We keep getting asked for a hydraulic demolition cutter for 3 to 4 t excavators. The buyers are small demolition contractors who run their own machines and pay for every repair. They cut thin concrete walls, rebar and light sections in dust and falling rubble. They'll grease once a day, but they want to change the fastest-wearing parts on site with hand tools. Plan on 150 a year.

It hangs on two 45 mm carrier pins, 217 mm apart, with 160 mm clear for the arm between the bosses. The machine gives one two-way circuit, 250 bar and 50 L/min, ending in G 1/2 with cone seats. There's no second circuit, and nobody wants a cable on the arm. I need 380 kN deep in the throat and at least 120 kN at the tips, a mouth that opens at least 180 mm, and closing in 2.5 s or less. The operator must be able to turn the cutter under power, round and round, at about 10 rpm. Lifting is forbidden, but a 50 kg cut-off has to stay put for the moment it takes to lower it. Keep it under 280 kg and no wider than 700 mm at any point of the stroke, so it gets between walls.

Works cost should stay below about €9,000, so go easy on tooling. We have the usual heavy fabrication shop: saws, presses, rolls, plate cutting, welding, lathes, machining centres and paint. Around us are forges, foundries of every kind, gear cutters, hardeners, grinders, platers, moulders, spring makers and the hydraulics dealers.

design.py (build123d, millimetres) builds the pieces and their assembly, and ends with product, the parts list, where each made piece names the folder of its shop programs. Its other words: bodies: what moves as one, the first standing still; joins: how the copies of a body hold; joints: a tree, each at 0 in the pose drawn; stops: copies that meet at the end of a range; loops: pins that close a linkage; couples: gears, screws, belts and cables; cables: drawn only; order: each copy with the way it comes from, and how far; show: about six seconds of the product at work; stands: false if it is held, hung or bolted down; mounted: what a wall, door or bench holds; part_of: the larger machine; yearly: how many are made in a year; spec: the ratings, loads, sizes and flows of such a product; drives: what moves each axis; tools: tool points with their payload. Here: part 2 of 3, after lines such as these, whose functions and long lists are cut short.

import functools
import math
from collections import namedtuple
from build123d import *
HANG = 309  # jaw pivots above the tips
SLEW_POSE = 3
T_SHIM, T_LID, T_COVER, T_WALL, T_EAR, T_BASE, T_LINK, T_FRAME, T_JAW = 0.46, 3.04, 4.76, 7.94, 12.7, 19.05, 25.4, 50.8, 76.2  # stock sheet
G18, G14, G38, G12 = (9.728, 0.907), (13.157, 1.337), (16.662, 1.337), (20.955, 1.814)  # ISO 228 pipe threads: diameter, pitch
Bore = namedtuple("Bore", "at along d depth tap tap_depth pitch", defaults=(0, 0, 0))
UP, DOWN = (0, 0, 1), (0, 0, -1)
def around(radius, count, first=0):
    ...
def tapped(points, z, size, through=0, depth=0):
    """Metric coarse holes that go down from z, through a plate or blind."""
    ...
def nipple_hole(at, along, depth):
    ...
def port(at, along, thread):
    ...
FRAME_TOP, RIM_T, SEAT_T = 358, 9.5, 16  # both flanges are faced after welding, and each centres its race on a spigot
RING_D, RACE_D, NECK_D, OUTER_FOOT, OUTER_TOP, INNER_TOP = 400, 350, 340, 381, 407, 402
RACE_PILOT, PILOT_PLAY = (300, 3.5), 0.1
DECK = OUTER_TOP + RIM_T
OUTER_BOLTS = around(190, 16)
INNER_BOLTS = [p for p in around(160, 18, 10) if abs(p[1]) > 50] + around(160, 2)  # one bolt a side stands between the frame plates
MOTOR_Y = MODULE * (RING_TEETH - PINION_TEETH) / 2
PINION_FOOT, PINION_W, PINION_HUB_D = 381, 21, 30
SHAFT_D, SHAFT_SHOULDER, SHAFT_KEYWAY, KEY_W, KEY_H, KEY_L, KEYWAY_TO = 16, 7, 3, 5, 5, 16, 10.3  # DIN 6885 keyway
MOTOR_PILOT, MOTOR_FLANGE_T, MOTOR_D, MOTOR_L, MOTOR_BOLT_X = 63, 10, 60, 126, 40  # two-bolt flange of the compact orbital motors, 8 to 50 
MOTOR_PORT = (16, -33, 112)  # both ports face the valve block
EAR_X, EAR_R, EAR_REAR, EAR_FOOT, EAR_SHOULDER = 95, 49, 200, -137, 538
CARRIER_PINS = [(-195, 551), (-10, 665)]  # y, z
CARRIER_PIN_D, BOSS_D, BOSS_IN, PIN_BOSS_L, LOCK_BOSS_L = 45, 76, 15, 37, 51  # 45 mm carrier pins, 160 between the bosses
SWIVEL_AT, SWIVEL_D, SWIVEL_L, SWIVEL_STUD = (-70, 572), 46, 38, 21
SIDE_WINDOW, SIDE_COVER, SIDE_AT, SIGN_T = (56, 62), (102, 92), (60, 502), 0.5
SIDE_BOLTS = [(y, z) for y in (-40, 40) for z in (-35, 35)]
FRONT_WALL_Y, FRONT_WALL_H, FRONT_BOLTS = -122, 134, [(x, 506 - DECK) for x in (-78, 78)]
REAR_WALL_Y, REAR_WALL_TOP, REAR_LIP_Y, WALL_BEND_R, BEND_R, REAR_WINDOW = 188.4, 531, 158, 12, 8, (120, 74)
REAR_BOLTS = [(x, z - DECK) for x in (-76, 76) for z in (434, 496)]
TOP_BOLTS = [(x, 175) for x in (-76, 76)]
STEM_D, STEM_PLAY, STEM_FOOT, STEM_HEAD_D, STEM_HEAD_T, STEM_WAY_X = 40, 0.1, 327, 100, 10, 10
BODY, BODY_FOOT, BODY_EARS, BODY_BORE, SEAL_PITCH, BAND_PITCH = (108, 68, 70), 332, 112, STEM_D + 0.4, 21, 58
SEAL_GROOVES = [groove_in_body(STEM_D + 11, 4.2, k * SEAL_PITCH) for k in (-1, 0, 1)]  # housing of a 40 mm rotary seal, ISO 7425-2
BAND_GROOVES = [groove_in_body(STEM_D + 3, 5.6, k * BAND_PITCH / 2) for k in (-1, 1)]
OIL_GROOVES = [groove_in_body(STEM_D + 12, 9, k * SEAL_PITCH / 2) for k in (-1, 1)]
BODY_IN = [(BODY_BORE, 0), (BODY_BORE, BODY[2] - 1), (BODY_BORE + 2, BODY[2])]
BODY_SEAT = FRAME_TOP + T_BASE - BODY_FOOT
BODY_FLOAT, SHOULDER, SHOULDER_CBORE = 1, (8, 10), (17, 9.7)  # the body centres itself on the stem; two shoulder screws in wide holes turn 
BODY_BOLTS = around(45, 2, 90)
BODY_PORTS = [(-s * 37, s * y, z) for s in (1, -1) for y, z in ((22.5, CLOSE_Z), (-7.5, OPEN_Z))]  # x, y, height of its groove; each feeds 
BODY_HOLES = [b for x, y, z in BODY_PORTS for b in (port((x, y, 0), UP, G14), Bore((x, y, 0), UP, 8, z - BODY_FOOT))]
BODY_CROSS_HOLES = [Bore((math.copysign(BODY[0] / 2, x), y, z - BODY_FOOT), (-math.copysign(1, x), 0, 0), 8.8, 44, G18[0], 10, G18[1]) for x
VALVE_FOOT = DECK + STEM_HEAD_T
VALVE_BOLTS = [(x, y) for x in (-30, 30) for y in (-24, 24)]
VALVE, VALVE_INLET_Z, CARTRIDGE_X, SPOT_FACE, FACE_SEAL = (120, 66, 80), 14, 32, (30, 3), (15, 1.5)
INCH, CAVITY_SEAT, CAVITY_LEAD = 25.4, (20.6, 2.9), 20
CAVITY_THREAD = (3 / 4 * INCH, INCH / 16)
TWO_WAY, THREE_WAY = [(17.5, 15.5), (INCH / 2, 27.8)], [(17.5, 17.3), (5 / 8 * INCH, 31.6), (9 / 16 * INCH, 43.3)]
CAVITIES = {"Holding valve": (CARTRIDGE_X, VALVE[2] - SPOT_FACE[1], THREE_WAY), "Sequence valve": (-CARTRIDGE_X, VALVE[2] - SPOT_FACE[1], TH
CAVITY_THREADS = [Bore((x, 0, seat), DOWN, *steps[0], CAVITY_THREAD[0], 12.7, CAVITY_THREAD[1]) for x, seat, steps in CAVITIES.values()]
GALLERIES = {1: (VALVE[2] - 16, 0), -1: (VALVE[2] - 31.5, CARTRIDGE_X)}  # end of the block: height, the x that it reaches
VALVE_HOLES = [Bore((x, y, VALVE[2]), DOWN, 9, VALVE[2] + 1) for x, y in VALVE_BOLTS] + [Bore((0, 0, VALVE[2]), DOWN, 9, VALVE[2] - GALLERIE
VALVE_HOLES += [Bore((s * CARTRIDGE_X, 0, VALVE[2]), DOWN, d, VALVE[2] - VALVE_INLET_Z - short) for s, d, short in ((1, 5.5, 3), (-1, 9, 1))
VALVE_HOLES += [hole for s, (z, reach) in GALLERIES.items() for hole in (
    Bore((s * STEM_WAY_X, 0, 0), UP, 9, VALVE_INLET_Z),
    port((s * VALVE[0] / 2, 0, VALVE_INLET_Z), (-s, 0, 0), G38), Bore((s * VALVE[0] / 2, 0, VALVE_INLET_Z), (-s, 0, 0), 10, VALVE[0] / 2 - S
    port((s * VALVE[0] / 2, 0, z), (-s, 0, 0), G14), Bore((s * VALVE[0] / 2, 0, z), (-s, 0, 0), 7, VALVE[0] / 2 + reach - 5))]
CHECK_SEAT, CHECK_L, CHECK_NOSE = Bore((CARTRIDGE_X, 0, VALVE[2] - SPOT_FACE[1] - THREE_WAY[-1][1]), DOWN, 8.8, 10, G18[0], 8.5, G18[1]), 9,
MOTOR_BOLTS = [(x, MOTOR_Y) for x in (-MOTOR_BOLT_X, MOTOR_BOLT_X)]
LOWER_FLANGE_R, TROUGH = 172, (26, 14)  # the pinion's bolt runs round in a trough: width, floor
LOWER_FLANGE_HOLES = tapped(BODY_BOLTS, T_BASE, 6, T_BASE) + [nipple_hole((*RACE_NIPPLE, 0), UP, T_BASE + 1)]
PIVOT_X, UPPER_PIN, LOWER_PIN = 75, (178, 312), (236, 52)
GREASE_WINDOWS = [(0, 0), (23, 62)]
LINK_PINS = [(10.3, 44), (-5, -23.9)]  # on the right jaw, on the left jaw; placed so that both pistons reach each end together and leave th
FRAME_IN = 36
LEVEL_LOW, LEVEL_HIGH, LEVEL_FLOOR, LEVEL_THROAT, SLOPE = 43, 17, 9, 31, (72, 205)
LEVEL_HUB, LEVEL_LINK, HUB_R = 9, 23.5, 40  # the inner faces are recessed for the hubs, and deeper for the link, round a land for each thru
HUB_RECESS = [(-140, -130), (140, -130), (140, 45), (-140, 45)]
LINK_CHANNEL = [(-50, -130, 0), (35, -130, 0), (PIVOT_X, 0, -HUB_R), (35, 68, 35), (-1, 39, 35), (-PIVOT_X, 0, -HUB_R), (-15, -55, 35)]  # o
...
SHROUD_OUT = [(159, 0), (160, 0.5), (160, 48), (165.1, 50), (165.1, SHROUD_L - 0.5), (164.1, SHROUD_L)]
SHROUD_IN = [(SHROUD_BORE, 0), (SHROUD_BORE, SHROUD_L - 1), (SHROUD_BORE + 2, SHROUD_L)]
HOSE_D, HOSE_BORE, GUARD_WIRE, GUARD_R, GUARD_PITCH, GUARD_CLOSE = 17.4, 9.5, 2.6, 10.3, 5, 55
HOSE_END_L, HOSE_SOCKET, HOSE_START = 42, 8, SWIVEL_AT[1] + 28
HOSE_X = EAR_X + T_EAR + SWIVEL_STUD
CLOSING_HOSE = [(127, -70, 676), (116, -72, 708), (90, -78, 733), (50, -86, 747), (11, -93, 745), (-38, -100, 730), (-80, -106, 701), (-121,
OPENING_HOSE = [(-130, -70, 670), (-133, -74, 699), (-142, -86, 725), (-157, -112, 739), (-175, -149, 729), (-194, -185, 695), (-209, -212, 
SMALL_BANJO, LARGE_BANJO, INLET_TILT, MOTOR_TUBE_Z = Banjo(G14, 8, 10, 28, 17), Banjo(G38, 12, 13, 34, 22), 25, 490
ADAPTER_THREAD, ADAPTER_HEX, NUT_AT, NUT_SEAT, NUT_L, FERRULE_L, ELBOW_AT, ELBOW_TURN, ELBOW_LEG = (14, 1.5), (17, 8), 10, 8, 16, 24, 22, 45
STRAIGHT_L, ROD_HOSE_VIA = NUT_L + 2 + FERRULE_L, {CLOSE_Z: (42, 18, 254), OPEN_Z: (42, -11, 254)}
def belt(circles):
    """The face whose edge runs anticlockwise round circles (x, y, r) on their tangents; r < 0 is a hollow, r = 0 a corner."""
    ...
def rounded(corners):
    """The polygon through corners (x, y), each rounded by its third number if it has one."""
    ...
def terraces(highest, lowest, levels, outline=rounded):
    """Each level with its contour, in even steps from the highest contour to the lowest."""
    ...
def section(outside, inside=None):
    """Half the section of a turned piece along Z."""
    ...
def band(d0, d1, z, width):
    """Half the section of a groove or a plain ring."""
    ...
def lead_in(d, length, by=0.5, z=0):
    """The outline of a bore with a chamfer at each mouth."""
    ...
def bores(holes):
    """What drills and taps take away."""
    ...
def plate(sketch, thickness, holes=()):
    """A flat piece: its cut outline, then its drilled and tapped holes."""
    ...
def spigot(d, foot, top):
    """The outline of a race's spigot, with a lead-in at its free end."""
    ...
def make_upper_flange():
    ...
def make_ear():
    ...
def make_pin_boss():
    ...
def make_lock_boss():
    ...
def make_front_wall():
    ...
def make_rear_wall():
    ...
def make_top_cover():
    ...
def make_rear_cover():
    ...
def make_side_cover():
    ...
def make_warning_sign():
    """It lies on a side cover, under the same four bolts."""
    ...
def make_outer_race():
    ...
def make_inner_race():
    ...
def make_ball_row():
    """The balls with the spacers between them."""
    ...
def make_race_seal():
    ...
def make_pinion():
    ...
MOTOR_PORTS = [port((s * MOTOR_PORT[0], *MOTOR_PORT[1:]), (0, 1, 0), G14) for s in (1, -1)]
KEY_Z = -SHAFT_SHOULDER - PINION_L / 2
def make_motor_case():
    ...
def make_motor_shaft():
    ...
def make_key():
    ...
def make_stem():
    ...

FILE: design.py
def make_rotary_body():
    with BuildPart() as body:
        Box(*BODY, align=(Align.CENTER, Align.CENTER, Align.MIN))
        with Locations((0, 0, BODY[2])):
            Box(BODY[0], BODY_EARS, BODY[2] - BODY_SEAT, align=(Align.CENTER, Align.CENTER, Align.MAX))
            with Locations(*BODY_BOLTS):
                CounterBoreHole(SHOULDER[0] / 2 + BODY_FLOAT, SHOULDER_CBORE[0] / 2, BODY[2] - BODY_SEAT - SHOULDER_CBORE[1])
        revolve(section(BODY_IN), Axis.Z, mode=Mode.SUBTRACT)
        for groove in SEAL_GROOVES + BAND_GROOVES + OIL_GROOVES:
            revolve(band(STEM_D, *groove), Axis.Z, mode=Mode.SUBTRACT)
        for hole in bores(BODY_HOLES + BODY_CROSS_HOLES):
            add(hole, mode=Mode.SUBTRACT)
    return body.part


def lead_ins(steps):
    """The cone from each step of a cavity to the next, as diameters and depths."""
    return [[(wide, depth), (land, depth + (wide - land) / 2 / math.tan(math.radians(CAVITY_LEAD)))] for (wide, depth), (land, _) in zip(steps, steps[1:])]


def make_valve_block():
    with BuildPart() as block:
        Box(*VALVE, align=(Align.CENTER, Align.CENTER, Align.MIN))
        with Locations((STEM_WAY_X, 0), (-STEM_WAY_X, 0)):
            Cylinder(FACE_SEAL[0] / 2, 2 * FACE_SEAL[1], mode=Mode.SUBTRACT)
        with Locations((CARTRIDGE_X, 0, VALVE[2]), (-CARTRIDGE_X, 0, VALVE[2])):
            Cylinder(SPOT_FACE[0] / 2, 2 * SPOT_FACE[1], mode=Mode.SUBTRACT)
        for (x, seat, steps), hole in zip(CAVITIES.values(), CAVITY_THREADS):
            cavity = [(CAVITY_SEAT[0], 0), (hole.tap, CAVITY_SEAT[1]), (hole.tap, hole.tap_depth), (hole.d, hole.tap_depth), *sum(lead_ins(steps), []), steps[-1]]
            revolve(Pos(x, 0) * section([(d, seat - depth) for d, depth in cavity]), Axis((x, 0, 0), UP), mode=Mode.SUBTRACT)
        with Locations(CHECK_SEAT.at):
            CounterBoreHole(CHECK_SEAT.d / 2, CHECK_SEAT.tap / 2, CHECK_SEAT.tap_depth, CHECK_SEAT.depth)
        for hole in bores(VALVE_HOLES):
            add(hole, mode=Mode.SUBTRACT)
    return block.part


def make_cartridge(steps, dome):
    """A screw-in valve, drawn as one with the O-rings and back-up rings that it comes with."""
    lands, end = [cone[1] for cone in lead_ins(steps)], steps[-1][1] - 1
    cage = [(d - 0.4, -depth) for (d, _), start, stop in zip(lands, [11] + [z + 5 for _, z in lands], [z + 5 for _, z in lands[:-1]] + [end]) for depth in (start, stop)]
    with BuildPart() as valve:
        revolve(section([(14, dome), (18, dome - 2), (18, 0), (17, 0), (17, -CAVITY_SEAT[1]), (CAVITY_THREAD[0], -CAVITY_SEAT[1]), (CAVITY_THREAD[0], -11), *cage]), Axis.Z)
        add(hexagon(7 / 8 * INCH, 0, 9))
        for d, depth in lands:
            add(Pos(0, 0, -depth - 2) * make_o_ring(d - 3.6, 1.78))
        add(Pos(0, 0, -1.3) * make_o_ring(15.4, 2.2))
        add(bores([Bore((0, 0, -end), UP, 7, 6)]), mode=Mode.SUBTRACT)
    return valve.part


def make_check_valve():
    """A screw-in insert that stands on z = 0, drawn without its O-ring and its disc."""
    nose = CHECK_SEAT.d - 0.2
    with BuildPart() as valve:
        revolve(section([(nose, 0), (nose, CHECK_NOSE), (G18[0], CHECK_NOSE), (G18[0], CHECK_L)], [(4, 0), (4, CHECK_L)]), Axis.Z)
        add(hex_socket(5, CHECK_L, 3), mode=Mode.SUBTRACT)
    return valve.part


# ---- Frame
def lower_flange_blank():
    with BuildSketch() as blank:
        Circle(LOWER_FLANGE_R)
        Rectangle(BODY[0] + 3 * BODY_FLOAT, BODY[1] + 3 * BODY_FLOAT, mode=Mode.SUBTRACT)
    return blank.sketch


def make_lower_flange():
    with BuildPart() as flange:
        extrude(lower_flange_blank(), T_BASE, dir=UP)
        revolve(section([(RING_D, RIM_T), (RING_D, T_BASE)], [(NECK_D, RIM_T), (NECK_D, SEAT_T), *spigot(RACE_PILOT[0], SEAT_T, T_BASE)]), Axis.Z, mode=Mode.SUBTRACT)
        revolve(band(2 * MOTOR_Y - TROUGH[0], 2 * MOTOR_Y + TROUGH[0], TROUGH[1], T_BASE), Axis.Z, mode=Mode.SUBTRACT)
        with Locations(*[(*p, SEAT_T) for p in INNER_BOLTS]):
            Hole(5.5)
        add(bores(LOWER_FLANGE_HOLES), mode=Mode.SUBTRACT)
    return flange.part


def guide_pocket():
    """Open to the lobe's outer edge, so that pad and shim slide out while the jaws stay in."""
    with BuildSketch() as pocket:
        with Locations(Pos(GUIDE_AT) * Rot(0, 0, GUIDE_LEAN) * Pos(0, GUIDE[1])):
            RectangleRounded(GUIDE[0] + 0.2, 3 * GUIDE[1] + 0.2, GUIDE_CORNER + 0.1)
    return pocket.sketch


def web_pockets():
    with BuildSketch() as pockets:
        with Locations(*[Pos(s * (WEB_X + T_EAR / 2), WEB_FOOT + WEB_X) * Rot(0, 0, 90) for s in (1, -1)], Pos(0, CROSS_WEB_Z + T_EAR / 2)):
            SlotCenterToCenter(WEB_TAB[0], T_EAR + TAB_PLAY)
    return pockets.sketch


def frame_outline(side):
    edge = [side.boss, *WAIST]
    return belt(edge + [(-x, z, r) for x, z, r in reversed(edge)] + THROAT_EDGE)


def pivot_pad(side):
    return belt([(PIVOT_X, 0, side.pad_r), (-PIVOT_X, 0, side.pad_r)])


def inner_recesses(side):
    """Name, level and outline of each."""
    channel = belt([(side.hand * x, z, r) for x, z, r in LINK_CHANNEL[::side.hand]])
    return [("recess for the hubs", LEVEL_HUB, rounded(HUB_RECESS)), ("guide pocket", GUIDE_SUNK, guide_pocket()), ("channel for the link", LEVEL_LINK, channel)]


def side_plate(side):
    """Both plates have a guide lobe, one for each jaw."""
    with BuildPart() as piece:
        extrude(frame_outline(side), LEVEL_LOW, dir=UP)
        extrude(pivot_pad(side), T_FRAME, dir=UP)
        extrude(Plane.YZ * rounded([(SLOPE[0], LEVEL_LOW), (SLOPE[1], LEVEL_HIGH), (FRAME_TOP + 5, LEVEL_HIGH), (FRAME_TOP + 5, T_FRAME), (SLOPE[0], T_FRAME)]), 250, both=True, mode=Mode.SUBTRACT)
        extrude(POCKET_FLOOR * rounded(FRAME_POCKET), LEVEL_HIGH, dir=Plane(POCKET_FLOOR).z_dir, mode=Mode.SUBTRACT)
        for level, contour in [(LEVEL_THROAT, rounded(THROAT_RELIEF)), *terraces(*THROAT_STEPS), (HATCH_FLOOR, rounded(HATCH)), (0, rounded(HATCH_WINDOW))]:
            extrude(Plane.XY.offset(level) * contour, T_FRAME, dir=UP, mode=Mode.SUBTRACT)
        for _, level, contour in inner_recesses(side):
            extrude(contour, level, dir=UP, mode=Mode.SUBTRACT)
        extrude(web_pockets(), WEB_TAB[1] + TAB_PLAY, dir=UP, mode=Mode.SUBTRACT)
        for s in (1, -1):
            with Locations((s * PIVOT_X, 0, T_FRAME)):
                CounterSinkHole(side.bore / 2, side.bore / 2 + 1, counter_sink_angle=90)
            with Locations((s * UPPER_PIN[0], UPPER_PIN[1], LEVEL_HIGH)):
                CounterSinkHole(PIN_D / 2, PIN_D / 2 + 1, counter_sink_angle=90)
        with Locations(*GREASE_WINDOWS):  # the grease gun reaches the link pins through the front plate's
            Hole(GREASE_WINDOW_D / 2)
        with Locations(*[(*p, LEVEL_LOW) for p in GUIDE_SCREWS]):
            CounterBoreHole(5.5, GUIDE_CBORE[0] / 2, GUIDE_CBORE[1])
        add(bores(side.lock_holes + HATCH_HOLES), mode=Mode.SUBTRACT)
    return piece.part


def make_frame_plate():
    with BuildPart() as front:
        add(side_plate(FRONT_SIDE))
        with Locations(*[(s * PIVOT_X, 0, SOCKET_FLOOR) for s in (1, -1)]):
            Cylinder(PIVOT_D / 2, SOCKET_FLOOR, align=(Align.CENTER, Align.CENTER, Align.MAX), mode=Mode.SUBTRACT)
    return front.part


def make_rear_plate():
    return side_plate(REAR_SIDE)


def web_blank():
    with BuildSketch() as blank:
        with Locations((0, WEB_X)):
            Rectangle(2 * FRAME_IN, 2 * WEB_X)
            Rectangle(2 * (FRAME_IN + WEB_TAB[1]), WEB_TAB[0])
    return blank.sketch


def make_web():
    return plate(web_blank(), T_EAR)


def make_lug():
    """A weld-on eye, whose two feet spread into their welds."""
    length, width, height = LUG_FOOT
    with BuildPart() as lug:
        with BuildSketch(Plane.XZ):
            with Locations(*LUG_FEET):
                RectangleRounded(length, width, height + 1)
        extrude(amount=-height)
        with BuildSketch():
            add(belt([(LUG_W / 2, 0, 0), (0, LUG_H - LUG_R, LUG_R), (-LUG_W / 2, 0, 0)]))
            SlotOverall(2 * (LUG_H - 13), 2 * LUG_EYE - 4, rotation=90, mode=Mode.SUBTRACT)
        extrude(amount=LUG_T / 2, both=True)
        fillet([e for e in lug.edges(Select.NEW) if e.center().Y > 1], 0.8)
        fillet([e for top in lug.faces().filter_by(Plane.XZ).group_by(Axis.Y)[-1] for e in top.outer_wire().edges()], 2)
    return lug.part


def make_pin_stop():
    """Its origin is the upper pin's centre on the rear plate."""
    (near, far), (under, top) = STOP_FOOT, STOP_LEVELS
    with BuildPart() as stop:
        extrude(Plane.XZ * rounded([(near, 0), (far, 0), (far, top), (STOP_AT, top), (STOP_AT, under), (near, under)]), STOP_W / 2, both=True)
    return stop.part


def hatch_blank():
    with BuildSketch() as blank:
        add(rounded(HATCH))
        offset(amount=-0.4)
    return blank.sketch


def make_hatch():
    with BuildPart() as hatch:
        extrude(hatch_blank(), T_COVER, dir=UP)
        with Locations(*[(*p, T_COVER) for p in HATCH_SCREWS]):
            CounterSinkHole(HATCH_SINK[0] / 2, HATCH_SINK[1] / 2, counter_sink_angle=90)
    return hatch.part

def make_guide_pad():
    with BuildPart() as pad:
        with BuildSketch():
            RectangleRounded(*GUIDE[:2], GUIDE_CORNER)
        extrude(amount=GUIDE[2])
        chamfer(pad.edges().group_by(Axis.Z)[-1], 1)
        add(bores(GUIDE_HOLES), mode=Mode.SUBTRACT)
    return pad.part


# ---- Jaws
def jaw_bores(eye):
    """Centre, diameter and half length of the bores for the pivot, the cylinder and the link."""
    return [((PIVOT_X, 0), PIVOT_BUSH.outside, HUB_FACE), (LOWER_PIN, HEEL_BUSH.outside, HEEL_LEVELS[-1]), (eye, LINK_BUSH.outside, JAW_HUB)]


def jaw_with(arm, eye):
    """+Z is the side on which the blades lie open."""
    with BuildPart() as jaw:
        extrude(belt(JAW_OUTLINE + arm), T_JAW / 2, both=True)
        chamfer(jaw.edges().group_by(Axis.Z)[0], JAW_EDGE)
        for way, bands, pocket in ((1, BLADE_SIDE, BLADE_SIDE_POCKET), (-1, SCREW_SIDE, SCREW_SIDE_POCKET)):
            for level, contour in [step for b in bands for step in terraces(*b)] + terraces(*pocket, belt):
                extrude(Plane.XY.offset(way * level) * contour, T_JAW, dir=(0, 0, way), mode=Mode.SUBTRACT)
        extrude(Plane.XY.offset(RELIEF_LEVEL) * rounded(JAW_RELIEF), T_JAW, dir=UP, mode=Mode.SUBTRACT)
        extrude(Plane.XY.offset(JAW_HUB - JAW_EDGE) * rounded(JAW_RELIEF), JAW_EDGE + 1, dir=UP, taper=-45, mode=Mode.SUBTRACT)
        extrude(Plane.XY.offset(SEAT_LEVEL) * rounded(BLADE_SEAT), T_JAW, dir=UP, mode=Mode.SUBTRACT)
        for at, face in BLADE_SCREWS:
            seat = SCREW_SINK - face
            revolve(Pos(at) * section([(SCREW_HEAD_D + 2 * SCREW_SINK, -face), (SCREW_HOLE_D, seat + (SCREW_HEAD_D - SCREW_HOLE_D) / 2), (SCREW_HOLE_D, SEAT_LEVEL + 1)]), Axis((*at, 0), UP), mode=Mode.SUBTRACT)
        with Locations((PIVOT_X, 0)):
            Cylinder(HUB_R, 2 * HUB_FACE)
        for at, d, half in jaw_bores(eye):
            revolve(Pos(at) * section(lead_in(d, 2 * half, z=-half)), Axis((*at, 0), UP), mode=Mode.SUBTRACT)
    return jaw.part


def make_right_jaw():
    return jaw_with(RIGHT_ARM, RIGHT_EYE)


def make_left_jaw():
    return jaw_with(LEFT_ARM, LEFT_EYE)


def inner_blade_blank():
    x, y = BLADE[0] / 2, BLADE[1] / 2
    return rounded([(-x, -y), (x, -y), (x, y), (-x, y, BLADE_CORNER)])


def make_inner_blade():
    y, t = -BLADE[1] / 2, BLADE[2]
    with BuildPart() as blade:
        extrude(inner_blade_blank(), t, dir=UP)
        extrude(Plane.YZ * rounded([(y, t), (y - 1, 0), (y + t * math.tan(math.radians(BLADE_RAKE)), 0)]), BLADE[0], both=True, mode=Mode.SUBTRACT)
        add(bores(BLADE_HOLES), mode=Mode.SUBTRACT)
    return blade.part


def tip_point():
    """The tip blade's point; X runs from it up the ramp."""
    (x, y), r = TIP_EDGE
    return Pos(x + math.sqrt(r**2 - (TIP_END - y) ** 2), TIP_END, BLADE[2] - TIP_RAMP[1]) * Rot(0, 0, TIP_RAMP[0])


def make_tip_blade():
    (centre, r), t = TIP_EDGE, BLADE[2]
    with BuildPart() as blade:
        extrude(rounded(TIP_OUTLINE), t, dir=UP)
        with Locations(centre):
            Cone(r + t * math.tan(math.radians(BLADE_RAKE)), r, t, rotation=(0, 0, 180), align=(Align.CENTER, Align.CENTER, Align.MIN), mode=Mode.SUBTRACT)
        with Locations(tip_point() * Rot(0, -TIP_RAMP[2], 0)):
            Box(80, 80, 5, align=(Align.CENTER, Align.CENTER, Align.MIN), mode=Mode.SUBTRACT)
        add(bores(TIP_HOLES), mode=Mode.SUBTRACT)
    return blade.part


def shim_blank(outline, screws, d):
    with BuildSketch() as blank:
        add(outline)
        offset(amount=-SHIM_INSET)
        with Locations(*screws):
            Circle(d / 2, mode=Mode.SUBTRACT)
    return blank.sketch


def inner_shim_blank():
    return shim_blank(inner_blade_blank() & Pos(0, SHIM_BEHIND_EDGE) * Rectangle(*BLADE[:2]), [hole.at for hole in BLADE_HOLES], SCREW_HOLE_D)


def make_inner_shim():
    return plate(inner_shim_blank(), T_SHIM)


def tip_shim_blank():
    return shim_blank(rounded(TIP_OUTLINE) - Pos(TIP_EDGE[0]) * Circle(TIP_EDGE[1] + SHIM_BEHIND_EDGE), TIP_SCREWS, SCREW_HOLE_D)


def make_tip_shim():
    return plate(tip_shim_blank(), T_SHIM)


def pad_shim_blank():
    return shim_blank(RectangleRounded(*GUIDE[:2], GUIDE_CORNER), around(GUIDE_PITCH / 2, 2), 11)


def make_pad_shim():
    return plate(pad_shim_blank(), T_SHIM)


def pivot_shim_blank():
    return shim_blank(Circle(HUB_R), [(0, 0)], PIVOT_BUSH.outside + 0.4)


def make_pivot_shim():
    return plate(pivot_shim_blank(), T_SHIM)


def link_blank():
    hollow = HUB_R + 1
    return belt([(0, 0, LINK_R), (LINK_L / 2, -LINK_WAIST - hollow, -hollow), (LINK_L, 0, LINK_R), (LINK_L / 2, LINK_WAIST + hollow, -hollow)])


def make_timing_link():
    """Ties the jaws together, so that they meet in the middle."""
    with BuildPart() as link:
        extrude(link_blank(), T_LINK, dir=UP)
        with Locations((0, 0, T_LINK), (LINK_L, 0, T_LINK)):
            CounterSinkHole(LINK_PIN_D / 2, LINK_PIN_D / 2 + 0.5, counter_sink_angle=90)
    return link.part


def make_link_pin():
    with BuildPart() as pin:
        revolve(section(LINK_PIN_OUT), Axis.Z)
        with Locations((0, 0, LINK_PIN_L)):
            Hole(LINK_PIN_RECESS[0] / 2, LINK_PIN_RECESS[1])
        for hole in bores(LINK_PIN_HOLES):
            add(hole, mode=Mode.SUBTRACT)
    return pin.part


def key_notch():
    with BuildSketch() as notch:
        SlotCenterPoint((0, PIVOT_HEAD_D), KEY_AT, KEY_NOTCH)
    return notch.sketch


def make_pivot_pin():
    root, z, width = PIVOT_PIN_RELIEF
    with BuildPart() as pin:
        revolve(section(PIVOT_PIN_OUT), Axis.Z)
        revolve(band(root, PIVOT_THREAD[0] + 2, z, width), Axis.Z, mode=Mode.SUBTRACT)
        with Locations(Plane.XY.offset(-COLLAR_T) * Rot(180, 0, 0)):
            with PolarLocations(HEAD_LOCK_R, 6):
                CounterBoreHole(3.3, COLLAR_CBORE[0] / 2, COLLAR_CBORE[1], COLLAR_T + 1)
        extrude(key_notch(), COLLAR_T, dir=DOWN, mode=Mode.SUBTRACT)
        with Locations((0, 0, PIVOT_GRIP + NUT_H)):  # centre hole
            Cone(0, 2.5, 4.33, align=(Align.CENTER, Align.CENTER, Align.MAX), mode=Mode.SUBTRACT)
        add(bores(PIVOT_PIN_HOLES), mode=Mode.SUBTRACT)
    return pin.part


def nut_hexagon():
    with BuildSketch() as hexagon:
        RegularPolygon(NUT_AF / 2, 6, major_radius=False, rotation=30)
    return hexagon.sketch


def make_pivot_nut():
    with BuildPart() as nut:
        revolve(section(NUT_OUT, lead_in(PIVOT_THREAD[0], NUT_H, 1)), Axis.Z)
        with BuildSketch(Plane.XY.offset(COLLAR_T)):
            Circle(COLLAR_D / 2)
            add(nut_hexagon(), mode=Mode.SUBTRACT)
        extrude(amount=NUT_H, mode=Mode.SUBTRACT)
        with Locations((0, 0, COLLAR_T)):
            with PolarLocations(LOCK_R, 6):
                CounterBoreHole(3.3, COLLAR_CBORE[0] / 2, COLLAR_CBORE[1])
    return nut.part


def bush_outlines(size):
    """Outside and inside, from the end that is pressed in first."""
    fit, end = size.outside + PRESS, size.length + size.collar_t
    head = [(fit, size.length), (size.collar, size.length), (size.collar, end - 0.5), (size.collar - 1, end)] if size.collar else [(fit, end - 2), (size.outside - 1, end)]
    return [(size.outside - 1, 0), (fit, 2), *head], lead_in(size.bore + BUSH_PLAY, end)


def eye_groove():
    return EYE_BUSH.bore + 2, (EYE_BUSH.length - EYE_GROOVE) / 2, EYE_GROOVE


def grease_ways(size):
    """Two slots across the bore, each of which gives two grooves."""
    across = size.bore + 2 * GREASE_WAY[1]
    return [(across, GREASE_WAY[0]), (GREASE_WAY[0], across)] if size.grooved else []


def bush(size, groove=None):
    with BuildPart() as piece:
        revolve(section(*bush_outlines(size)), Axis.Z)
        if groove:
            revolve(band(size.bore - 1, *groove), Axis.Z, mode=Mode.SUBTRACT)
        for slot in grease_ways(size):
            Box(*slot, size.length + size.collar_t, align=(Align.CENTER, Align.CENTER, Align.MIN), mode=Mode.SUBTRACT)
    return piece.part


def make_pivot_bush():
    return bush(PIVOT_BUSH)


def make_heel_bush():
    return bush(HEEL_BUSH)


def make_eye_bush():
    return bush(EYE_BUSH, eye_groove())


def make_link_bush():
    return bush(LINK_BUSH)


def make_thrust_washer():
    with BuildPart() as washer:
        revolve(section(WASHER_OUT, WASHER_IN), Axis.Z)
    return washer.part


# ---- Cylinders
def cylinder_pin_outline(pin):
    """Each pin ends in the diameter that its cap covers."""
    head, run, step = pin.head, pin.d - PLAY, pin.grip - FORK_LIP - 1
    neck = [(run, step - 1), (pin.d - 1.2, step), (PIN_D - PLAY, step)] if pin.d > PIN_D else []
    return [(head - 2, -PIN_HEAD_T), (head, 1 - PIN_HEAD_T), (head, -0.5), (head - 1, 0), (run, 0), *neck, (PIN_D - PLAY, pin.grip - 2), (PIN_D - 1.2, pin.grip)]


def cylinder_pin_holes(pin):
    return [nipple_hole((0, 0, -PIN_HEAD_T), UP, PIN_HEAD_T + pin.grip / 2 + 2), Bore((pin.d / 2, 0, pin.grip / 2), (-1, 0, 0), 4, pin.d / 2), *tapped(CAP_SCREWS, pin.grip, 8, depth=15)]


def pin_flat(pin):
    """What the flat takes off the head."""
    return Rot(0, 0, pin.flat_toward) * rounded([(pin.flat, -pin.head), (pin.head, -pin.head), (pin.head, pin.head), (pin.flat, pin.head)])


def cylinder_pin(pin):
    with BuildPart() as piece:
        revolve(section(cylinder_pin_outline(pin)), Axis.Z)
        extrude(pin_flat(pin), PIN_HEAD_T, dir=DOWN, mode=Mode.SUBTRACT)
        add(bores(cylinder_pin_holes(pin)), mode=Mode.SUBTRACT)
    return piece.part


def make_upper_pin():
    return cylinder_pin(EYE_PIN)


def make_lower_pin():
    return cylinder_pin(HEEL_PIN)


def cap_outline(d):
    return [(d, 0), (d, CAP_T - 1), (d - 2, CAP_T)]


def cap(d):
    with BuildPart() as piece:
        revolve(section(cap_outline(d)), Axis.Z)
        with Locations(*[(*p, CAP_T) for p in CAP_SCREWS]):
            CounterBoreHole(4.5, CAP_CBORE[0] / 2, CAP_CBORE[1])
    return piece.part


def make_upper_cap():
    return cap(UPPER_CAP_D)


def make_lower_cap():
    return cap(LOWER_CAP_D)


def eye_outline():
    return belt([(0, 0, EYE_R), (EYE_R, EYE_END, 0), (-EYE_R, EYE_END, 0)])


def make_rod():
    with BuildPart() as rod:
        extrude(Plane.XZ * eye_outline(), EYE_W / 2, both=True)
        revolve(section(ROD_OUT), Axis.Z)
        for root, z, width in ROD_GROOVES:
            revolve(band(root, SPIGOT[0] + 1, z, width), Axis.Z, mode=Mode.SUBTRACT)
        revolve(Rot(90, 0, 0) * section(lead_in(EYE_BUSH.outside, EYE_W, z=-EYE_W / 2)), Axis.Y, mode=Mode.SUBTRACT)
        for hole in bores(ROD_HOLES):
            add(hole, mode=Mode.SUBTRACT)
    return rod.part


def make_piston():
    with BuildPart() as piston:
        revolve(section(PISTON_OUT, PISTON_IN), Axis.Z)
        for root, z, width in PISTON_BANDS + [PISTON_SEAL]:
            revolve(band(root, BORE_D, z, width), Axis.Z, mode=Mode.SUBTRACT)
        add(bores(PISTON_HOLES + [PISTON_LOCK]), mode=Mode.SUBTRACT)
    return piston.part


def make_gland():
    with BuildPart() as gland:
        revolve(section(GLAND_OUT, GLAND_IN), Axis.Z)
        for root, z, width in (GLAND_RELIEF, GLAND_RING_GROOVE):
            revolve(band(root, GLAND_THREAD[0] + 2, z, width), Axis.Z, mode=Mode.SUBTRACT)
        for root, z, width in (WIPER_GROOVE, ROD_SEAL_GROOVE, ROD_BAND_GROOVE):
            revolve(band(root, ROD_D, z, width), Axis.Z, mode=Mode.SUBTRACT)
        add(bores(GLAND_HOLES), mode=Mode.SUBTRACT)
    return gland.part


def make_barrel():
    with BuildPart() as barrel:
        revolve(section(BARREL_OUT, BARREL_IN), Axis.Z)
        revolve(band(BORE_D, *BARREL_RELIEF), Axis.Z, mode=Mode.SUBTRACT)
        add(bores([GLAND_LOCK]), mode=Mode.SUBTRACT)
    return barrel.part


@functools.cache
def fork_casting():
    r, top = BASE_D / 2, BASE_TOP
    with BuildPart() as casting:
        extrude(Plane.XZ * belt([(0, 0, FORK_R), (FORK_R + 1, BASE_UNDER + 2, 0), (-FORK_R - 1, BASE_UNDER + 2, 0)]), FORK_OUT, both=True)
        fillet([e for e in casting.edges() if abs(e.center().Y) > FORK_OUT - 0.1 and e.center().Z < BASE_UNDER], 4)
        revolve(Plane.XZ * rounded([(0, BASE_UNDER), (r, BASE_UNDER, BASE_EDGE_R), (r, top - 5, 8), (r - 2.5, top), (WELD_ROOT_D / 2, BASE_LIP), (0, BASE_LIP)]), Axis.Z)
        fillet([e for e in casting.edges() if abs(e.center().Z - BASE_UNDER) < 0.01 and e.length < 2 * FORK_OUT + 1], BASE_BLEND)
        with BuildSketch(Plane.XY.offset(LEDGE_AT)):  # the lower pin's stop
            with Locations((0, FORK_OUT)):
                RectangleRounded(STOP_W, 2 * PIN_HEAD_T, 3)
        extrude(amount=BASE_UNDER - LEDGE_AT + 1)
        fillet(casting.edges(Select.NEW), 0.6)
        extrude(Plane.YZ * rounded([(-FORK_IN, -r), (FORK_IN, -r), (FORK_IN, BASE_UNDER, 1.5), (-FORK_IN, BASE_UNDER, 1.5)]), r, both=True, mode=Mode.SUBTRACT)
    return casting.part


def make_barrel_fork():
    with BuildPart() as fork:
        add(fork_casting())
        with BuildSketch(Plane.XZ):
            for d, floor in BASE_RECESSES:
                with Locations((0, floor)):
                    Rectangle(d / 2, BASE_LIP - floor, align=Align.MIN)
            with Locations(SEAT_CENTRE):
                Circle(SEAT_R)
        revolve(axis=Axis.Z, mode=Mode.SUBTRACT)
        revolve(Rot(90, 0, 0) * section(FORK_BORE), Axis.Y, mode=Mode.SUBTRACT)
    return fork.part


def make_shroud():
    with BuildPart() as shroud:
        revolve(section(SHROUD_OUT, SHROUD_IN), Axis.Z)
    return shroud.part


def shroud_lid_blank():
    with BuildSketch() as blank:
        Circle(LID_D / 2)
        Rectangle(2 * EYE_R + 0.4, EYE_W + 0.4, mode=Mode.SUBTRACT)  # keys the shroud to the rod's eye
    return blank.sketch


def make_shroud_lid():
    return plate(shroud_lid_blank(), T_LID)


def shroud_ear_blank():
    with BuildSketch() as blank:
        add(belt([(0, 0, TAB_R), (TAB_FOOT, LID_AT, 0), (-TAB_FOOT, LID_AT, 0)]))
        Circle(PIN_D / 2 + 0.15, mode=Mode.SUBTRACT)
    return blank.sketch


def make_shroud_ear():
    return plate(shroud_ear_blank(), T_WALL)


# ---- Bought seals, fittings and hoses
def make_ring(inner, outer, width):
    with BuildPart() as ring:
        revolve(band(inner, outer, 0, width), Axis.Z)
    return ring.part


def make_o_ring(bore, cord):
    with BuildPart() as ring:
        Torus((bore + cord) / 2, cord / 2)
    return ring.part


def make_lip_seal(inner, outer, width):
    """A U-cup with its heel on z = 0."""
    r, w = inner / 2, (outer + SEAL_PRESS - inner) / 2
    with BuildPart() as seal:
        revolve(Plane.XZ * rounded([(r + u * w, v * width) for u, v in ((0.06, 0), (1, 0), (1, 1), (0.7, 1), (0.5, 0.55), (0.3, 1), (0, 1), (-SQUEEZE / w, 0.8))]), Axis.Z)
    return seal.part


def make_wiper():
    """Its foot, on z = 0, snaps into the gland's groove, and its lip stands out through the mouth."""
    root, _, width = WIPER_GROOVE
    with BuildPart() as wiper:
        revolve(section([(root + SEAL_PRESS, 0), (root + SEAL_PRESS, width - 0.2), (WIPER_MOUTH - 0.5, width - 0.2), (ROD_D + 1, WIPER_H)],
                        [(ROD_D + 1, 0), (ROD_D + 1, width - 1), (ROD_D - 2 * SQUEEZE, WIPER_H)]), Axis.Z)
    return wiper.part


def make_rotary_seal():
    """A slide ring on the O-ring that presses it, about its middle."""
    root, _, width = SEAL_GROOVES[0]
    with BuildPart() as seal:
        revolve(band(STEM_D - SQUEEZE, STEM_D + 5, 0.3 - width / 2, width - 0.6), Axis.Z)
        add(make_o_ring(root + SQUEEZE - 7, 3.5))
    return seal.part


def make_rod_seal():
    r, w, h = ROD_D / 2, (ROD_SEAL_GROOVE[0] - ROD_D) / 2, 10
    flank = lambda lip: [(0.3, 1), (0.05, 1), (-lip / w, 0.82), (0.02, 0.4), (0.02, 0)]
    with BuildPart() as seal:
        revolve(Plane.XZ * rounded([(r + w / 2, 0.55 * h, 0.1 * w)] + [(r + u * w, v * h) for u, v in flank(SQUEEZE) + [(1 - u, v) for u, v in reversed(flank(0.3))]]), Axis.Z)
    return seal.part


def hexagon(af, z, height):
    """A hexagon with chamfered corners."""
    with BuildPart() as head:
        with BuildSketch(Plane.XY.offset(z)):
            RegularPolygon(af / 2, 6, major_radius=False)
        extrude(amount=height)
        revolve(section([(0.98 * af, z), (1.18 * af, z + 0.07 * af), (1.18 * af, z + height - 0.07 * af), (0.98 * af, z + height)]), Axis.Z, mode=Mode.INTERSECT)
    return head.part


def hex_socket(af, z, depth):
    with BuildPart() as socket:
        with BuildSketch(Plane.XY.offset(z)):
            RegularPolygon(af / 2, 6, major_radius=False)
        extrude(amount=-depth)
    return socket.part


HEADS = {6: (10, 4), 8: (13, 5.3), 10: (16, 6.4)}  # ISO 4017: across flats, height
SOCKETS = {6: (10, 5), 8: (13, 6), 10: (16, 8)}  # ISO 4762: head diameter, key


def make_bolt(d, length):
    with BuildPart() as bolt:
        revolve(section([(d - 1.2, -length), (d, 0.6 - length), (d, 0)]), Axis.Z)
        add(hexagon(HEADS[d][0], 0, HEADS[d][1]))
    return bolt.part


def make_nut():
    with BuildPart() as nut:
        add(hexagon(16, 0, 8.4))
        Hole(5)
    return nut.part


def make_cap_screw(d, length):
    head, key = SOCKETS[d]
    with BuildPart() as screw:
        revolve(section([(d - 1.2, -length), (d, 0.6 - length), (d, 0), (head, 0), (head, 0.9 * d), (head - 0.18 * d, d)]), Axis.Z)
        add(hex_socket(key, d, 0.55 * d), mode=Mode.SUBTRACT)
    return screw.part


def make_shoulder_screw():
    """ISO 7379, M6."""
    d, length = SHOULDER
    with BuildPart() as screw:
        revolve(section([(4.8, -11), (6, -10.4), (6, -2.6), (4.58, -2.6), (4.58, 0), (d - 0.5, 0), (d, 0.25), (d, length - 2), (d - 0.5, length - 2), (d - 0.5, length), (13, length), (13, length + 5), (12, length + 5.5)]), Axis.Z)
        add(hex_socket(4, length + 5.5, 3.3), mode=Mode.SUBTRACT)
    return screw.part


def make_countersunk(d, length, key):
    with BuildPart() as screw:
        revolve(section([(0.8 * d, -length), (d, 0.1 * d - length), (d, -0.62 * d), (2.24 * d, 0)]), Axis.Z)
        add(hex_socket(key, 0, 0.44 * d), mode=Mode.SUBTRACT)
    return screw.part


def make_grub(d, length, key):
    with BuildPart() as grub:
        revolve(section([(d - 1.2, -length), (d, 0.6 - length), (d, 0)]), Axis.Z)
        add(hex_socket(key, 0, 5), mode=Mode.SUBTRACT)
    return grub.part


def make_grease_nipple():
    """DIN 71412 A, M10 x 1."""
    with BuildPart() as nipple:
        revolve(section([(8.8, -5.5), (10, -4.9), (10, 0), (6, 0), (6, 3), (4.9, 4.4), (4.9, 5.8), (6.5, 6.8), (6.5, 7.9), (3.2, 10.5)]), Axis.Z)
        with BuildSketch():
            RegularPolygon(5.5, 6, major_radius=False, rotation=30)
        extrude(amount=3)
        with Locations((0, 0, 10.5)):
            Cylinder(1, 1, mode=Mode.SUBTRACT)
        with Locations((0, 0, 9.6)):
            Sphere(0.9)  # the ball that closes it
        with Locations((0, 0, -5.5)):
            Cylinder(1.25, 8.5, align=(Align.CENTER, Align.CENTER, Align.MIN), mode=Mode.SUBTRACT)
    return nipple.part


def make_banjo(size):
    """A banjo fitting with its hollow bolt and its nut; the tube leaves along +X."""
    d, top = size.thread[0], 2 * size.out - 1
    with BuildPart() as banjo:
        revolve(section([(d - 2, -11), (d, -10), (d, 0), (d + 7, 0), (d + 7, top)]), Axis.Z)
        add(hexagon(round(d + 4), top, 6))
        with Locations(Plane.YZ * Pos(0, size.out)):
            Cylinder(size.tube / 2 + 3, size.leg - 1, align=(Align.CENTER, Align.CENTER, Align.MIN))
            add(hexagon(size.nut, size.leg - 14, 14))
        add(bores([Bore((0, 0, -11), UP, d - 6, 12 + size.out), Bore((size.leg, 0, size.out), (-1, 0, 0), size.tube - 3, size.leg)]), mode=Mode.SUBTRACT)
    return banjo.part

def make_adapter():
    """A G 1/4 stud, and a thread with a 24 degree cone for the hose's nut."""
    d, end = ADAPTER_THREAD[0], NUT_AT + NUT_SEAT
    with BuildPart() as adapter:
        revolve(section([(G14[0] - 2, -11), (G14[0], -10), (G14[0], 0), (d, 0), (d, end - 1), (d - 2, end)]), Axis.Z)
        add(hexagon(ADAPTER_HEX[0], 0, ADAPTER_HEX[1]))
        Hole(3)
    return adapter.part


def swivel_end(line):
    """A hose end: its nut stands on z = 0, and its stem follows a line to the end of the ferrule."""
    with BuildPart() as end:
        add(hexagon(ADAPTER_HEX[0], 0, NUT_L))
        with BuildSketch(Plane.XY.offset(NUT_SEAT)):
            Circle(5)
        sweep(path=line)
        with Locations(Plane(line @ 1, z_dir=line % 1)):
            Cylinder(7.5, FERRULE_L, align=(Align.CENTER, Align.CENTER, Align.MAX))
        Cylinder(ADAPTER_THREAD[0] / 2, 2 * NUT_SEAT, mode=Mode.SUBTRACT)
        with BuildSketch(Plane.XY.offset(NUT_SEAT)):
            Circle(2.75)
        sweep(path=line, mode=Mode.SUBTRACT)
    return end.part


ELBOW_END = (ELBOW_LEG * math.sin(math.radians(ELBOW_TURN)), 0, ELBOW_AT + ELBOW_LEG * math.cos(math.radians(ELBOW_TURN)))


def make_straight_end():
    return swivel_end(Polyline((0, 0, NUT_SEAT), (0, 0, STRAIGHT_L)))


def make_elbow_end():
    return swivel_end(FilletPolyline((0, 0, NUT_SEAT), (0, 0, ELBOW_AT), ELBOW_END, radius=12))


SWIVEL_PORT = port((0, 0, -T_EAR), UP, G38)


def make_swivel_elbow():
    """It screws into the ear along -Z; its G1/2 stud points along +Y."""
    with BuildPart() as elbow:
        revolve(section([(25, -T_EAR), (27, 1 - T_EAR), (27, 0), (SWIVEL_D, 0), (SWIVEL_D, SWIVEL_L - 2), (SWIVEL_D - 4, SWIVEL_L)]), Axis.Z)
        rim = HOSE_START - SWIVEL_AT[1]
        revolve(Pos(0, 0, SWIVEL_STUD) * Rot(-90, 0, 0) * section([(25, 15), (25, rim), (G12[0], rim), (G12[0], rim + 9), (G12[0] - 2, rim + 10)]), Axis((0, 0, SWIVEL_STUD), (0, 1, 0)), mode=Mode.ADD)
        add(bores([SWIVEL_PORT]), mode=Mode.SUBTRACT)
        add(bores([Bore((0, 0, 0), UP, 11, SWIVEL_STUD + 3), Bore((0, rim + 10, SWIVEL_STUD), (0, -1, 0), 10, rim + 10)]), mode=Mode.SUBTRACT)
    return elbow.part


def make_hose_end():
    """G1/2 swivel nut with a cone seat, back hexagon and ferrule."""
    with BuildPart() as end:
        add(hexagon(27, 0, 18))
        add(hexagon(22, 20, 11))
        revolve(section([(19, 17), (19, 32), (22, 33), (23, 34), (23, HOSE_END_L)]), Axis.Z)
        revolve(section([(G12[0], 0), (G12[0], 11), (HOSE_BORE, 13), (HOSE_BORE, HOSE_END_L - HOSE_SOCKET), (HOSE_D, HOSE_END_L - HOSE_SOCKET), (HOSE_D, HOSE_END_L)]), Axis.Z, mode=Mode.SUBTRACT)
    return end.part


def make_hose_plug():
    with BuildPart() as plug:
        revolve(section([(G12[0] - 2, -10), (G12[0], -9), (G12[0], 0), (23, 0), (19, 2), (19, 4)]), Axis.Z)
        add(hexagon(22, 4, 10))
    return plug.part


def hose_path(points):
    """From the socket of one end to the socket of the other."""
    top = Vector(math.copysign(HOSE_X, points[0][0]), SWIVEL_AT[0], HOSE_START + HOSE_END_L)
    last = Vector(points[-1])
    way = (last - Vector(points[-2])).normalized()
    with BuildLine() as path:
        Line(top - Vector(0, 0, HOSE_SOCKET), top)
        Spline(top, *points, tangents=(UP, way), tangent_scalars=(1, 1))
        Line(last, last + way * HOSE_SOCKET)
    return path.line


def hose_tail(points):
    """Where the free end's nut sits."""
    way = (Vector(points[-1]) - Vector(points[-2])).normalized()
    return Location(Plane(Vector(points[-1]) + way * HOSE_END_L, x_dir=way.cross(Vector(0, 1, 0)), z_dir=-way))


def make_hose(points):
    path = hose_path(points)
    with BuildPart() as hose:
        with BuildSketch(Plane.XY.offset(HOSE_START + HOSE_END_L - HOSE_SOCKET)):
            with Locations((math.copysign(HOSE_X, points[0][0]), SWIVEL_AT[0])):
                Circle(HOSE_D / 2)
                Circle(HOSE_BORE / 2, mode=Mode.SUBTRACT)
        sweep(path=path)
    return hose.part


def make_guard(points):
    """A wire coil round the hose, close-wound at both ends."""
    spine = hose_path(points).edges().sort_by(SortBy.LENGTH)[-1]
    length, steps = spine.length, 8
    s, side, coil = GUARD_WIRE / 2 + 0.1, Vector(1, 0, 0), []
    while s < length - GUARD_WIRE / 2:
        way = spine.tangent_at(s / length)
        side = (side - way * side.dot(way)).normalized()
        turn = math.tau * len(coil) / steps
        coil.append(spine.position_at(s / length) + (side * math.cos(turn) + way.cross(side) * math.sin(turn)) * GUARD_R)
        s += (GUARD_PITCH if GUARD_CLOSE < s < length - GUARD_CLOSE else 1.25 * GUARD_WIRE) / steps
    wire, turns = Edge.make_spline(coil, parameters=list(range(len(coil)))), len(coil) // steps
    with BuildPart() as guard:
        with BuildSketch(Plane(wire @ 0, z_dir=wire % 0)):
            Circle(GUARD_WIRE / 2)
        sweep(path=Wire([wire.trim(k / turns, (k + 1) / turns) for k in range(turns)]), is_frenet=True)
    return guard.part


# ---- Where things stand
CUTTER = Pos(0, 0, HANG)
BRACKET = CUTTER * Rot(0, 0, SLEW_POSE)
FORWARD, FLIP = Rot(90, 0, 0), Rot(180, 0, 0)  # the piece's Z points to the front; down
SIDEWAYS = Location(Plane.YZ)  # its Z points to +x, its X to +y
HALVES = [CUTTER, CUTTER * Rot(0, 0, 180)]  # copy 1 is on the right or in front, copy 2 on the left or behind
PLATES = [h * Pos(0, -FRAME_IN, 0) * FORWARD for h in HALVES]
GUIDES = [p * Pos(*GUIDE_AT, GUIDE_SUNK) * Rot(0, 0, GUIDE_LEAN) * FLIP for p in PLATES]
JAWS = [h * FORWARD for h in HALVES]
TIP_SEATS = [j * Pos(0, 0, SEAT_LEVEL) for j in JAWS]
INNER_SEATS = [s * Pos(BLADE_AT) * Rot(0, 0, -BLADE_LEAN) for s in TIP_SEATS]
RAMS = [h * Pos(UPPER_PIN[0], 0, UPPER_PIN[1]) * Rot(0, -SPLAY, 0) * FLIP for h in HALVES]  # Z runs along the cylinder from the upper pin
PIVOTS = [CUTTER * Pos(s * PIVOT_X, 0, 0) * FORWARD for s in (1, -1)]
PIVOT_HEADS = [p * Pos(0, 0, -PIVOT_GRIP / 2) * Rot(0, 0, HEAD_TURNS[s]) for p, s in zip(PIVOTS, (1, -1))]
PIVOT_NUTS = [p * Pos(0, 0, PIVOT_GRIP / 2) * Rot(0, 0, NUT_TURNS[s]) for p, s in zip(PIVOTS, (1, -1))]
UPPER_PINS, LOWER_PINS = ([CUTTER * Pos(s * x, grip / 2, z) * Rot(0, -s * SPLAY, 0) * FORWARD * Rot(0, 0, turn) for s, turn in ((1, 0), (-1, left))]
                          for (x, z), grip, left in ((UPPER_PIN, UPPER_GRIP, 180), (LOWER_PIN, LOWER_GRIP, 0)))
PIN_STOPS = [p * Pos(0, 0, UPPER_GRIP / 2 - FRAME_IN - LEVEL_HIGH) * Rot(0, 0, EYE_PIN.flat_toward) * FLIP for p in UPPER_PINS]
CAPS = [p * Pos(0, 0, UPPER_GRIP) for p in UPPER_PINS] + [p * Pos(0, 0, LOWER_GRIP) for p in LOWER_PINS]
LINK = CUTTER * FORWARD * Location(Plane(LINK_PINS[0], x_dir=Vector(LINK_PINS[1]) - Vector(LINK_PINS[0]), z_dir=UP))
LINK_PIN_PLACES = [LINK * Pos(x, 0, -LINK_PIN_L / 2) for x in (0, LINK_L)]
HUB_SIDES = [p * turn for p in PIVOTS for turn in (Pos(), FLIP)]
ROTARY = CUTTER * Pos(0, 0, BODY_FOOT)
OUTWARD = {1: BRACKET * SIDEWAYS, -1: BRACKET * SIDEWAYS * Rot(0, 180, 0)}  # Z points out of that ear
on_ear = lambda s, y, z, x: OUTWARD[s] * Pos(s * y, z, x)
MOTOR = BRACKET * Pos(0, MOTOR_Y, DECK)
SHAFT = MOTOR * Rot(0, 0, 90)
BLOCK = BRACKET * Pos(0, 0, VALVE_FOOT)
REAR_FACE = BRACKET * Pos(0, REAR_WALL_Y + T_WALL, DECK) * Rot(0, 0, 180) * FORWARD
COVER_BOLTS = ([BRACKET * Pos(x, FRONT_WALL_Y - T_COVER, DECK + z) * FORWARD for x, z in FRONT_BOLTS] + [BRACKET * Pos(*p, REAR_WALL_TOP + T_COVER) for p in TOP_BOLTS]
               + [REAR_FACE * Pos(*p, T_COVER) for p in REAR_BOLTS] + [on_ear(s, SIDE_AT[0] + y, SIDE_AT[1] + z, EAR_X + T_EAR + T_COVER + SIGN_T) for s in (1, -1) for y, z in SIDE_BOLTS])


def banjo_at(origin, out, leg):
    return Location(Plane(origin, x_dir=leg, z_dir=(out, 0, 0)))


lean = lambda degrees: (math.cos(math.radians(degrees)), math.sin(math.radians(degrees)))
TUBE_BEND = (VALVE[0] / 2 + SMALL_BANJO.out, MOTOR_Y + MOTOR_PORT[1] - SMALL_BANJO.out, MOTOR_TUBE_Z)  # both banjos of a motor tube aim at its one bend
MOTOR_BANJOS = [BLOCK * banjo_at((s * VALVE[0] / 2, 0, z), s, (0, TUBE_BEND[1], TUBE_BEND[2] - VALVE_FOOT - z)) for s, (z, _) in GALLERIES.items()]
MOTOR_BANJOS += [MOTOR * Location(Plane(hole.at, x_dir=(s * (TUBE_BEND[0] - MOTOR_PORT[0]), 0, TUBE_BEND[2] - DECK - MOTOR_PORT[2]), z_dir=(0, -1, 0))) for s, hole in zip((1, -1), MOTOR_PORTS)]
INLET_BANJOS = [BRACKET * banjo_at((s * EAR_X, *SWIVEL_AT), -s, DOWN) for s in (1, -1)] + [BLOCK * banjo_at((s * VALVE[0] / 2, 0, VALVE_INLET_Z), s, (0, -lean(INLET_TILT)[0], lean(INLET_TILT)[1])) for s in (1, -1)]
BODY_ADAPTERS = [ROTARY * Location(Plane((x, y, 0), x_dir=(-x, 0, 0), z_dir=DOWN)) for x, y, _ in BODY_PORTS]
ROD_ADAPTERS = [r * Pos(-EYE_R, y, ROD_PORT_AT) * Rot(0, -90, 0) for r in RAMS for y in (-PORT_Y, PORT_Y)]
HOSE_HEADS = [BRACKET * Pos(s * HOSE_X, SWIVEL_AT[0], HOSE_START) for s in (1, -1)]
HOSE_TAILS = [BRACKET * hose_tail(points) for points in (CLOSING_HOSE, OPENING_HOSE)]

if __name__ == "__main__":
    ear, pin_boss, lock_boss, side_cover, warning_sign = make_ear(), make_pin_boss(), make_lock_boss(), make_side_cover(), make_warning_sign()
    web, lug, hatch, guide_pad = make_web(), make_lug(), make_hatch(), make_guide_pad()
    inner_blade, tip_blade, timing_link, link_pin = make_inner_blade(), make_tip_blade(), make_timing_link(), make_link_pin()
    pivot_pin, pivot_nut, pivot_bush, thrust_washer = make_pivot_pin(), make_pivot_nut(), make_pivot_bush(), make_thrust_washer()
    pin_stop, link_bush, stem_seal, stem_band, body_plug = make_pin_stop(), make_link_bush(), make_rotary_seal(), make_ring(STEM_D, BAND_GROOVES[0][0], 5.4), make_grub(G18[0], 8, 5)
    upper_pin, lower_pin, upper_cap, lower_cap, heel_bush, eye_bush = make_upper_pin(), make_lower_pin(), make_upper_cap(), make_lower_cap(), make_heel_bush(), make_eye_bush()
    rod, piston, gland, barrel, barrel_fork = make_rod(), make_piston(), make_gland(), make_barrel(), make_barrel_fork()
    shroud, shroud_lid, shroud_ear = make_shroud(), make_shroud_lid(), make_shroud_ear()
    ring_bolt, ring_nut, race_bolt, motor_bolt, cover_bolt = make_bolt(10, 50), make_nut(), make_bolt(10, 35), make_cap_screw(8, 20), make_bolt(8, 16)
    pad_screw, body_screw, gland_screw, key_screw = make_cap_screw(10, 30), make_shoulder_screw(), make_grub(6, 12, 3), make_cap_screw(6, 12)
    inner_shim, tip_shim, pad_shim, pivot_shim = make_inner_shim(), make_tip_shim(), make_pad_shim(), make_pivot_shim()
    cover_washer, valve_screw, cap_screw, lock_screw = make_ring(8.4, 16, 1.6), make_cap_screw(8, 100), make_cap_screw(8, 16), make_cap_screw(6, 16)
    blade_screw, hatch_screw, piston_screw, rod_plug, nipple = make_countersunk(12, 30, 8), make_countersunk(5, 12, 3), make_grub(8, 30, 4), make_grub(G38[0], 10, 8), make_grease_nipple()
    stem_seals = [ROTARY * Pos(0, 0, z + width / 2) * stem_seal for _, z, width in SEAL_GROOVES]
    face_seal, rod_ring, gland_ring, backup_ring = make_o_ring(11, 2), make_o_ring(47, 3), make_o_ring(111, 5), make_ring(GLAND_RING_GROOVE[0], BORE_D, 1.5)
    rod_seal, wiper, dust_seal = make_rod_seal(), make_wiper(), make_lip_seal(PIVOT_BUSH.bore, PIVOT_BUSH.outside, DUST_SEAL_W)
    piston_seal, piston_band, rod_band = make_ring(PISTON_SEAL[0] - SQUEEZE, BORE_D + 2 * SQUEEZE, 5.4), make_ring(PISTON_BANDS[0][0], BORE_D - 0.06, 9.5), make_ring(ROD_D + 0.02, ROD_BAND_GROOVE[0], 9.5)
    small_banjo, large_banjo, adapter, straight_end, elbow_end = make_banjo(SMALL_BANJO), make_banjo(LARGE_BANJO), make_adapter(), make_straight_end(), make_elbow_end()
    swivel_elbow, hose_end, hose_plug = make_swivel_elbow(), make_hose_end(), make_hose_plug()
    assembly = Compound(children=[
        BRACKET * Pos(0, 0, DECK - T_EAR) * make_upper_flange(),  # Upper flange-1
        *[BRACKET * Pos(x, 0, DECK) * SIDEWAYS * ear for x in (EAR_X, -EAR_X - T_EAR)],  # Ear
        *[on_ear(1, *p, EAR_X - BOSS_IN) * lock_boss for p in CARRIER_PINS],  # Lock boss
        *[on_ear(-1, *p, EAR_X - BOSS_IN) * pin_boss for p in CARRIER_PINS],  # Pin boss
        BRACKET * Pos(0, FRONT_WALL_Y + T_WALL, DECK) * FORWARD * make_front_wall(),  # Front wall-1
        BRACKET * Pos(0, 0, DECK) * make_rear_wall(),  # Rear wall-1
        BRACKET * Pos(0, 0, DECK) * make_top_cover(),  # Top cover-1
        REAR_FACE * make_rear_cover(),  # Rear cover-1
        *[on_ear(s, *SIDE_AT, EAR_X + T_EAR) * side_cover for s in (1, -1)],  # Side cover
        *[on_ear(s, *SIDE_AT, EAR_X + T_EAR + T_COVER) * warning_sign for s in (1, -1)],  # Warning sign
        *[p * cover_washer for p in COVER_BOLTS],  # Cover washer
        *[p * Pos(0, 0, 1.6) * cover_bolt for p in COVER_BOLTS],  # Cover bolt
        BRACKET * make_outer_race(),  # Outer race-1
        CUTTER * make_inner_race(),  # Inner race-1
        CUTTER * make_ball_row(),  # Ball row-1
        CUTTER * make_race_seal(),  # Race seal-1
        *[BRACKET * Pos(*p, OUTER_FOOT) * FLIP * ring_bolt for p in OUTER_BOLTS],  # Ring bolt
        *[BRACKET * Pos(*p, DECK) * ring_nut for p in OUTER_BOLTS],  # Ring nut
        *[CUTTER * Pos(*p, FRAME_TOP) * FLIP * race_bolt for p in INNER_BOLTS],  # Race bolt
        MOTOR * make_motor_case(),  # Motor case-1
        SHAFT * make_motor_shaft(),  # Motor shaft-1
        SHAFT * Pos(SHAFT_D / 2 - SHAFT_KEYWAY, 0, KEY_Z) * Rot(0, 90, 0) * make_key(),  # Key-1
        SHAFT * Pos(0, 0, PINION_FOOT - DECK) * make_pinion(),  # Pinion-1
        SHAFT * Pos(0, 0, PINION_FOOT - DECK) * FLIP * make_ring(6.6, 22, 2),  # Pinion washer-1
        SHAFT * Pos(0, 0, PINION_FOOT - DECK - 2) * FLIP * make_bolt(6, 12),  # Pinion bolt-1
        *[BRACKET * Pos(*p, DECK + MOTOR_FLANGE_T) * motor_bolt for p in MOTOR_BOLTS],  # Motor screw
        BRACKET * Pos(0, 0, STEM_FOOT) * make_stem(),  # Stem-1
        stem_seals[0],  # Lower stem seal-1
        stem_seals[1],  # Middle stem seal-1
        stem_seals[2],  # Upper stem seal-1
        *[ROTARY * Pos(0, 0, z + 0.1) * stem_band for _, z, _ in BAND_GROOVES],  # Stem band
        BLOCK * make_valve_block(),  # Valve block-1
        *[BLOCK * Pos(s * STEM_WAY_X, 0, FACE_SEAL[1] / 2) * face_seal for s in (1, -1)],  # Face seal
        *[BLOCK * Pos(*p, VALVE[2]) * valve_screw for p in VALVE_BOLTS],  # Valve screw
        BLOCK * Pos(CAVITY_THREADS[0].at) * make_cartridge(THREE_WAY, 40),  # Holding valve-1
        BLOCK * Pos(CAVITY_THREADS[1].at) * make_cartridge(THREE_WAY, 52),  # Sequence valve-1
        BLOCK * Pos(CAVITY_THREADS[2].at) * make_cartridge(TWO_WAY, 44),  # Relief valve-1
        BLOCK * Pos(CHECK_SEAT.at) * Pos(0, 0, -CHECK_SEAT.depth) * make_check_valve(),  # Check valve-1
        ROTARY * make_rotary_body(),  # Rotary body-1
        *[ROTARY * Pos(*p, BODY_SEAT) * body_screw for p in BODY_BOLTS],  # Body screw
        *[ROTARY * Location(Plane(hole.at, z_dir=-Vector(hole.along))) * body_plug for hole in BODY_CROSS_HOLES],  # Body plug
        *[p * small_banjo for p in MOTOR_BANJOS],  # Small banjo
        *[p * large_banjo for p in INLET_BANJOS],  # Large banjo
        *[p * adapter for p in BODY_ADAPTERS + ROD_ADAPTERS],  # Adapter
        *[p * Pos(0, 0, NUT_AT) * elbow_end for p in BODY_ADAPTERS],  # Body hose end
        *[p * Pos(0, 0, NUT_AT) * straight_end for p in ROD_ADAPTERS],  # Rod hose end
        *[on_ear(s, *SWIVEL_AT, EAR_X + T_EAR) * swivel_elbow for s in (1, -1)],  # Swivel elbow
        *[p * hose_end for p in (HOSE_HEADS[0], HOSE_TAILS[0])],  # Closing hose end
        *[p * hose_end for p in (HOSE_HEADS[1], HOSE_TAILS[1])],  # Opening hose end
        BRACKET * make_hose(CLOSING_HOSE),  # Closing hose-1
        BRACKET * make_hose(OPENING_HOSE),  # Opening hose-1
        BRACKET * make_guard(CLOSING_HOSE),  # Closing hose guard-1
        BRACKET * make_guard(OPENING_HOSE),  # Opening hose guard-1
        *[p * FLIP * hose_plug for p in HOSE_TAILS],  # Hose plug
        CUTTER * Pos(0, 0, FRAME_TOP) * make_lower_flange(),  # Lower flange-1
        PLATES[0] * make_frame_plate(),  # Frame plate-1
        PLATES[1] * make_rear_plate(),  # Rear plate-1
        *[p * web for p in [h * Pos(WEB_X, 0, WEB_FOOT) * SIDEWAYS for h in HALVES] + [CUTTER * Pos(WEB_X, 0, CROSS_WEB_Z) * Rot(0, 0, 90)]],  # Web
        *[p * Location(Plane((s * LUG_AT[0], LUG_AT[1], LEVEL_HIGH), x_dir=(0, 1, 0), z_dir=(1, 0, 0))) * lug for p in PLATES for s in (1, -1)],  # Lug
        *[p * pin_stop for p in PIN_STOPS],  # Pin stop
        *[p * Pos(0, 0, HATCH_FLOOR) * hatch for p in PLATES],  # Hatch
        *[p * Pos(*at, LEVEL_HIGH) * hatch_screw for p in PLATES for at in HATCH_SCREWS],  # Hatch screw
        *[p * pad_shim for p in GUIDES],  # Pad shim
        *[p * Pos(0, 0, T_SHIM) * guide_pad for p in GUIDES],  # Guide pad
        *[p * Pos(*at, LEVEL_LOW - GUIDE_CBORE[1]) * pad_screw for p in PLATES for at in GUIDE_SCREWS],  # Pad screw
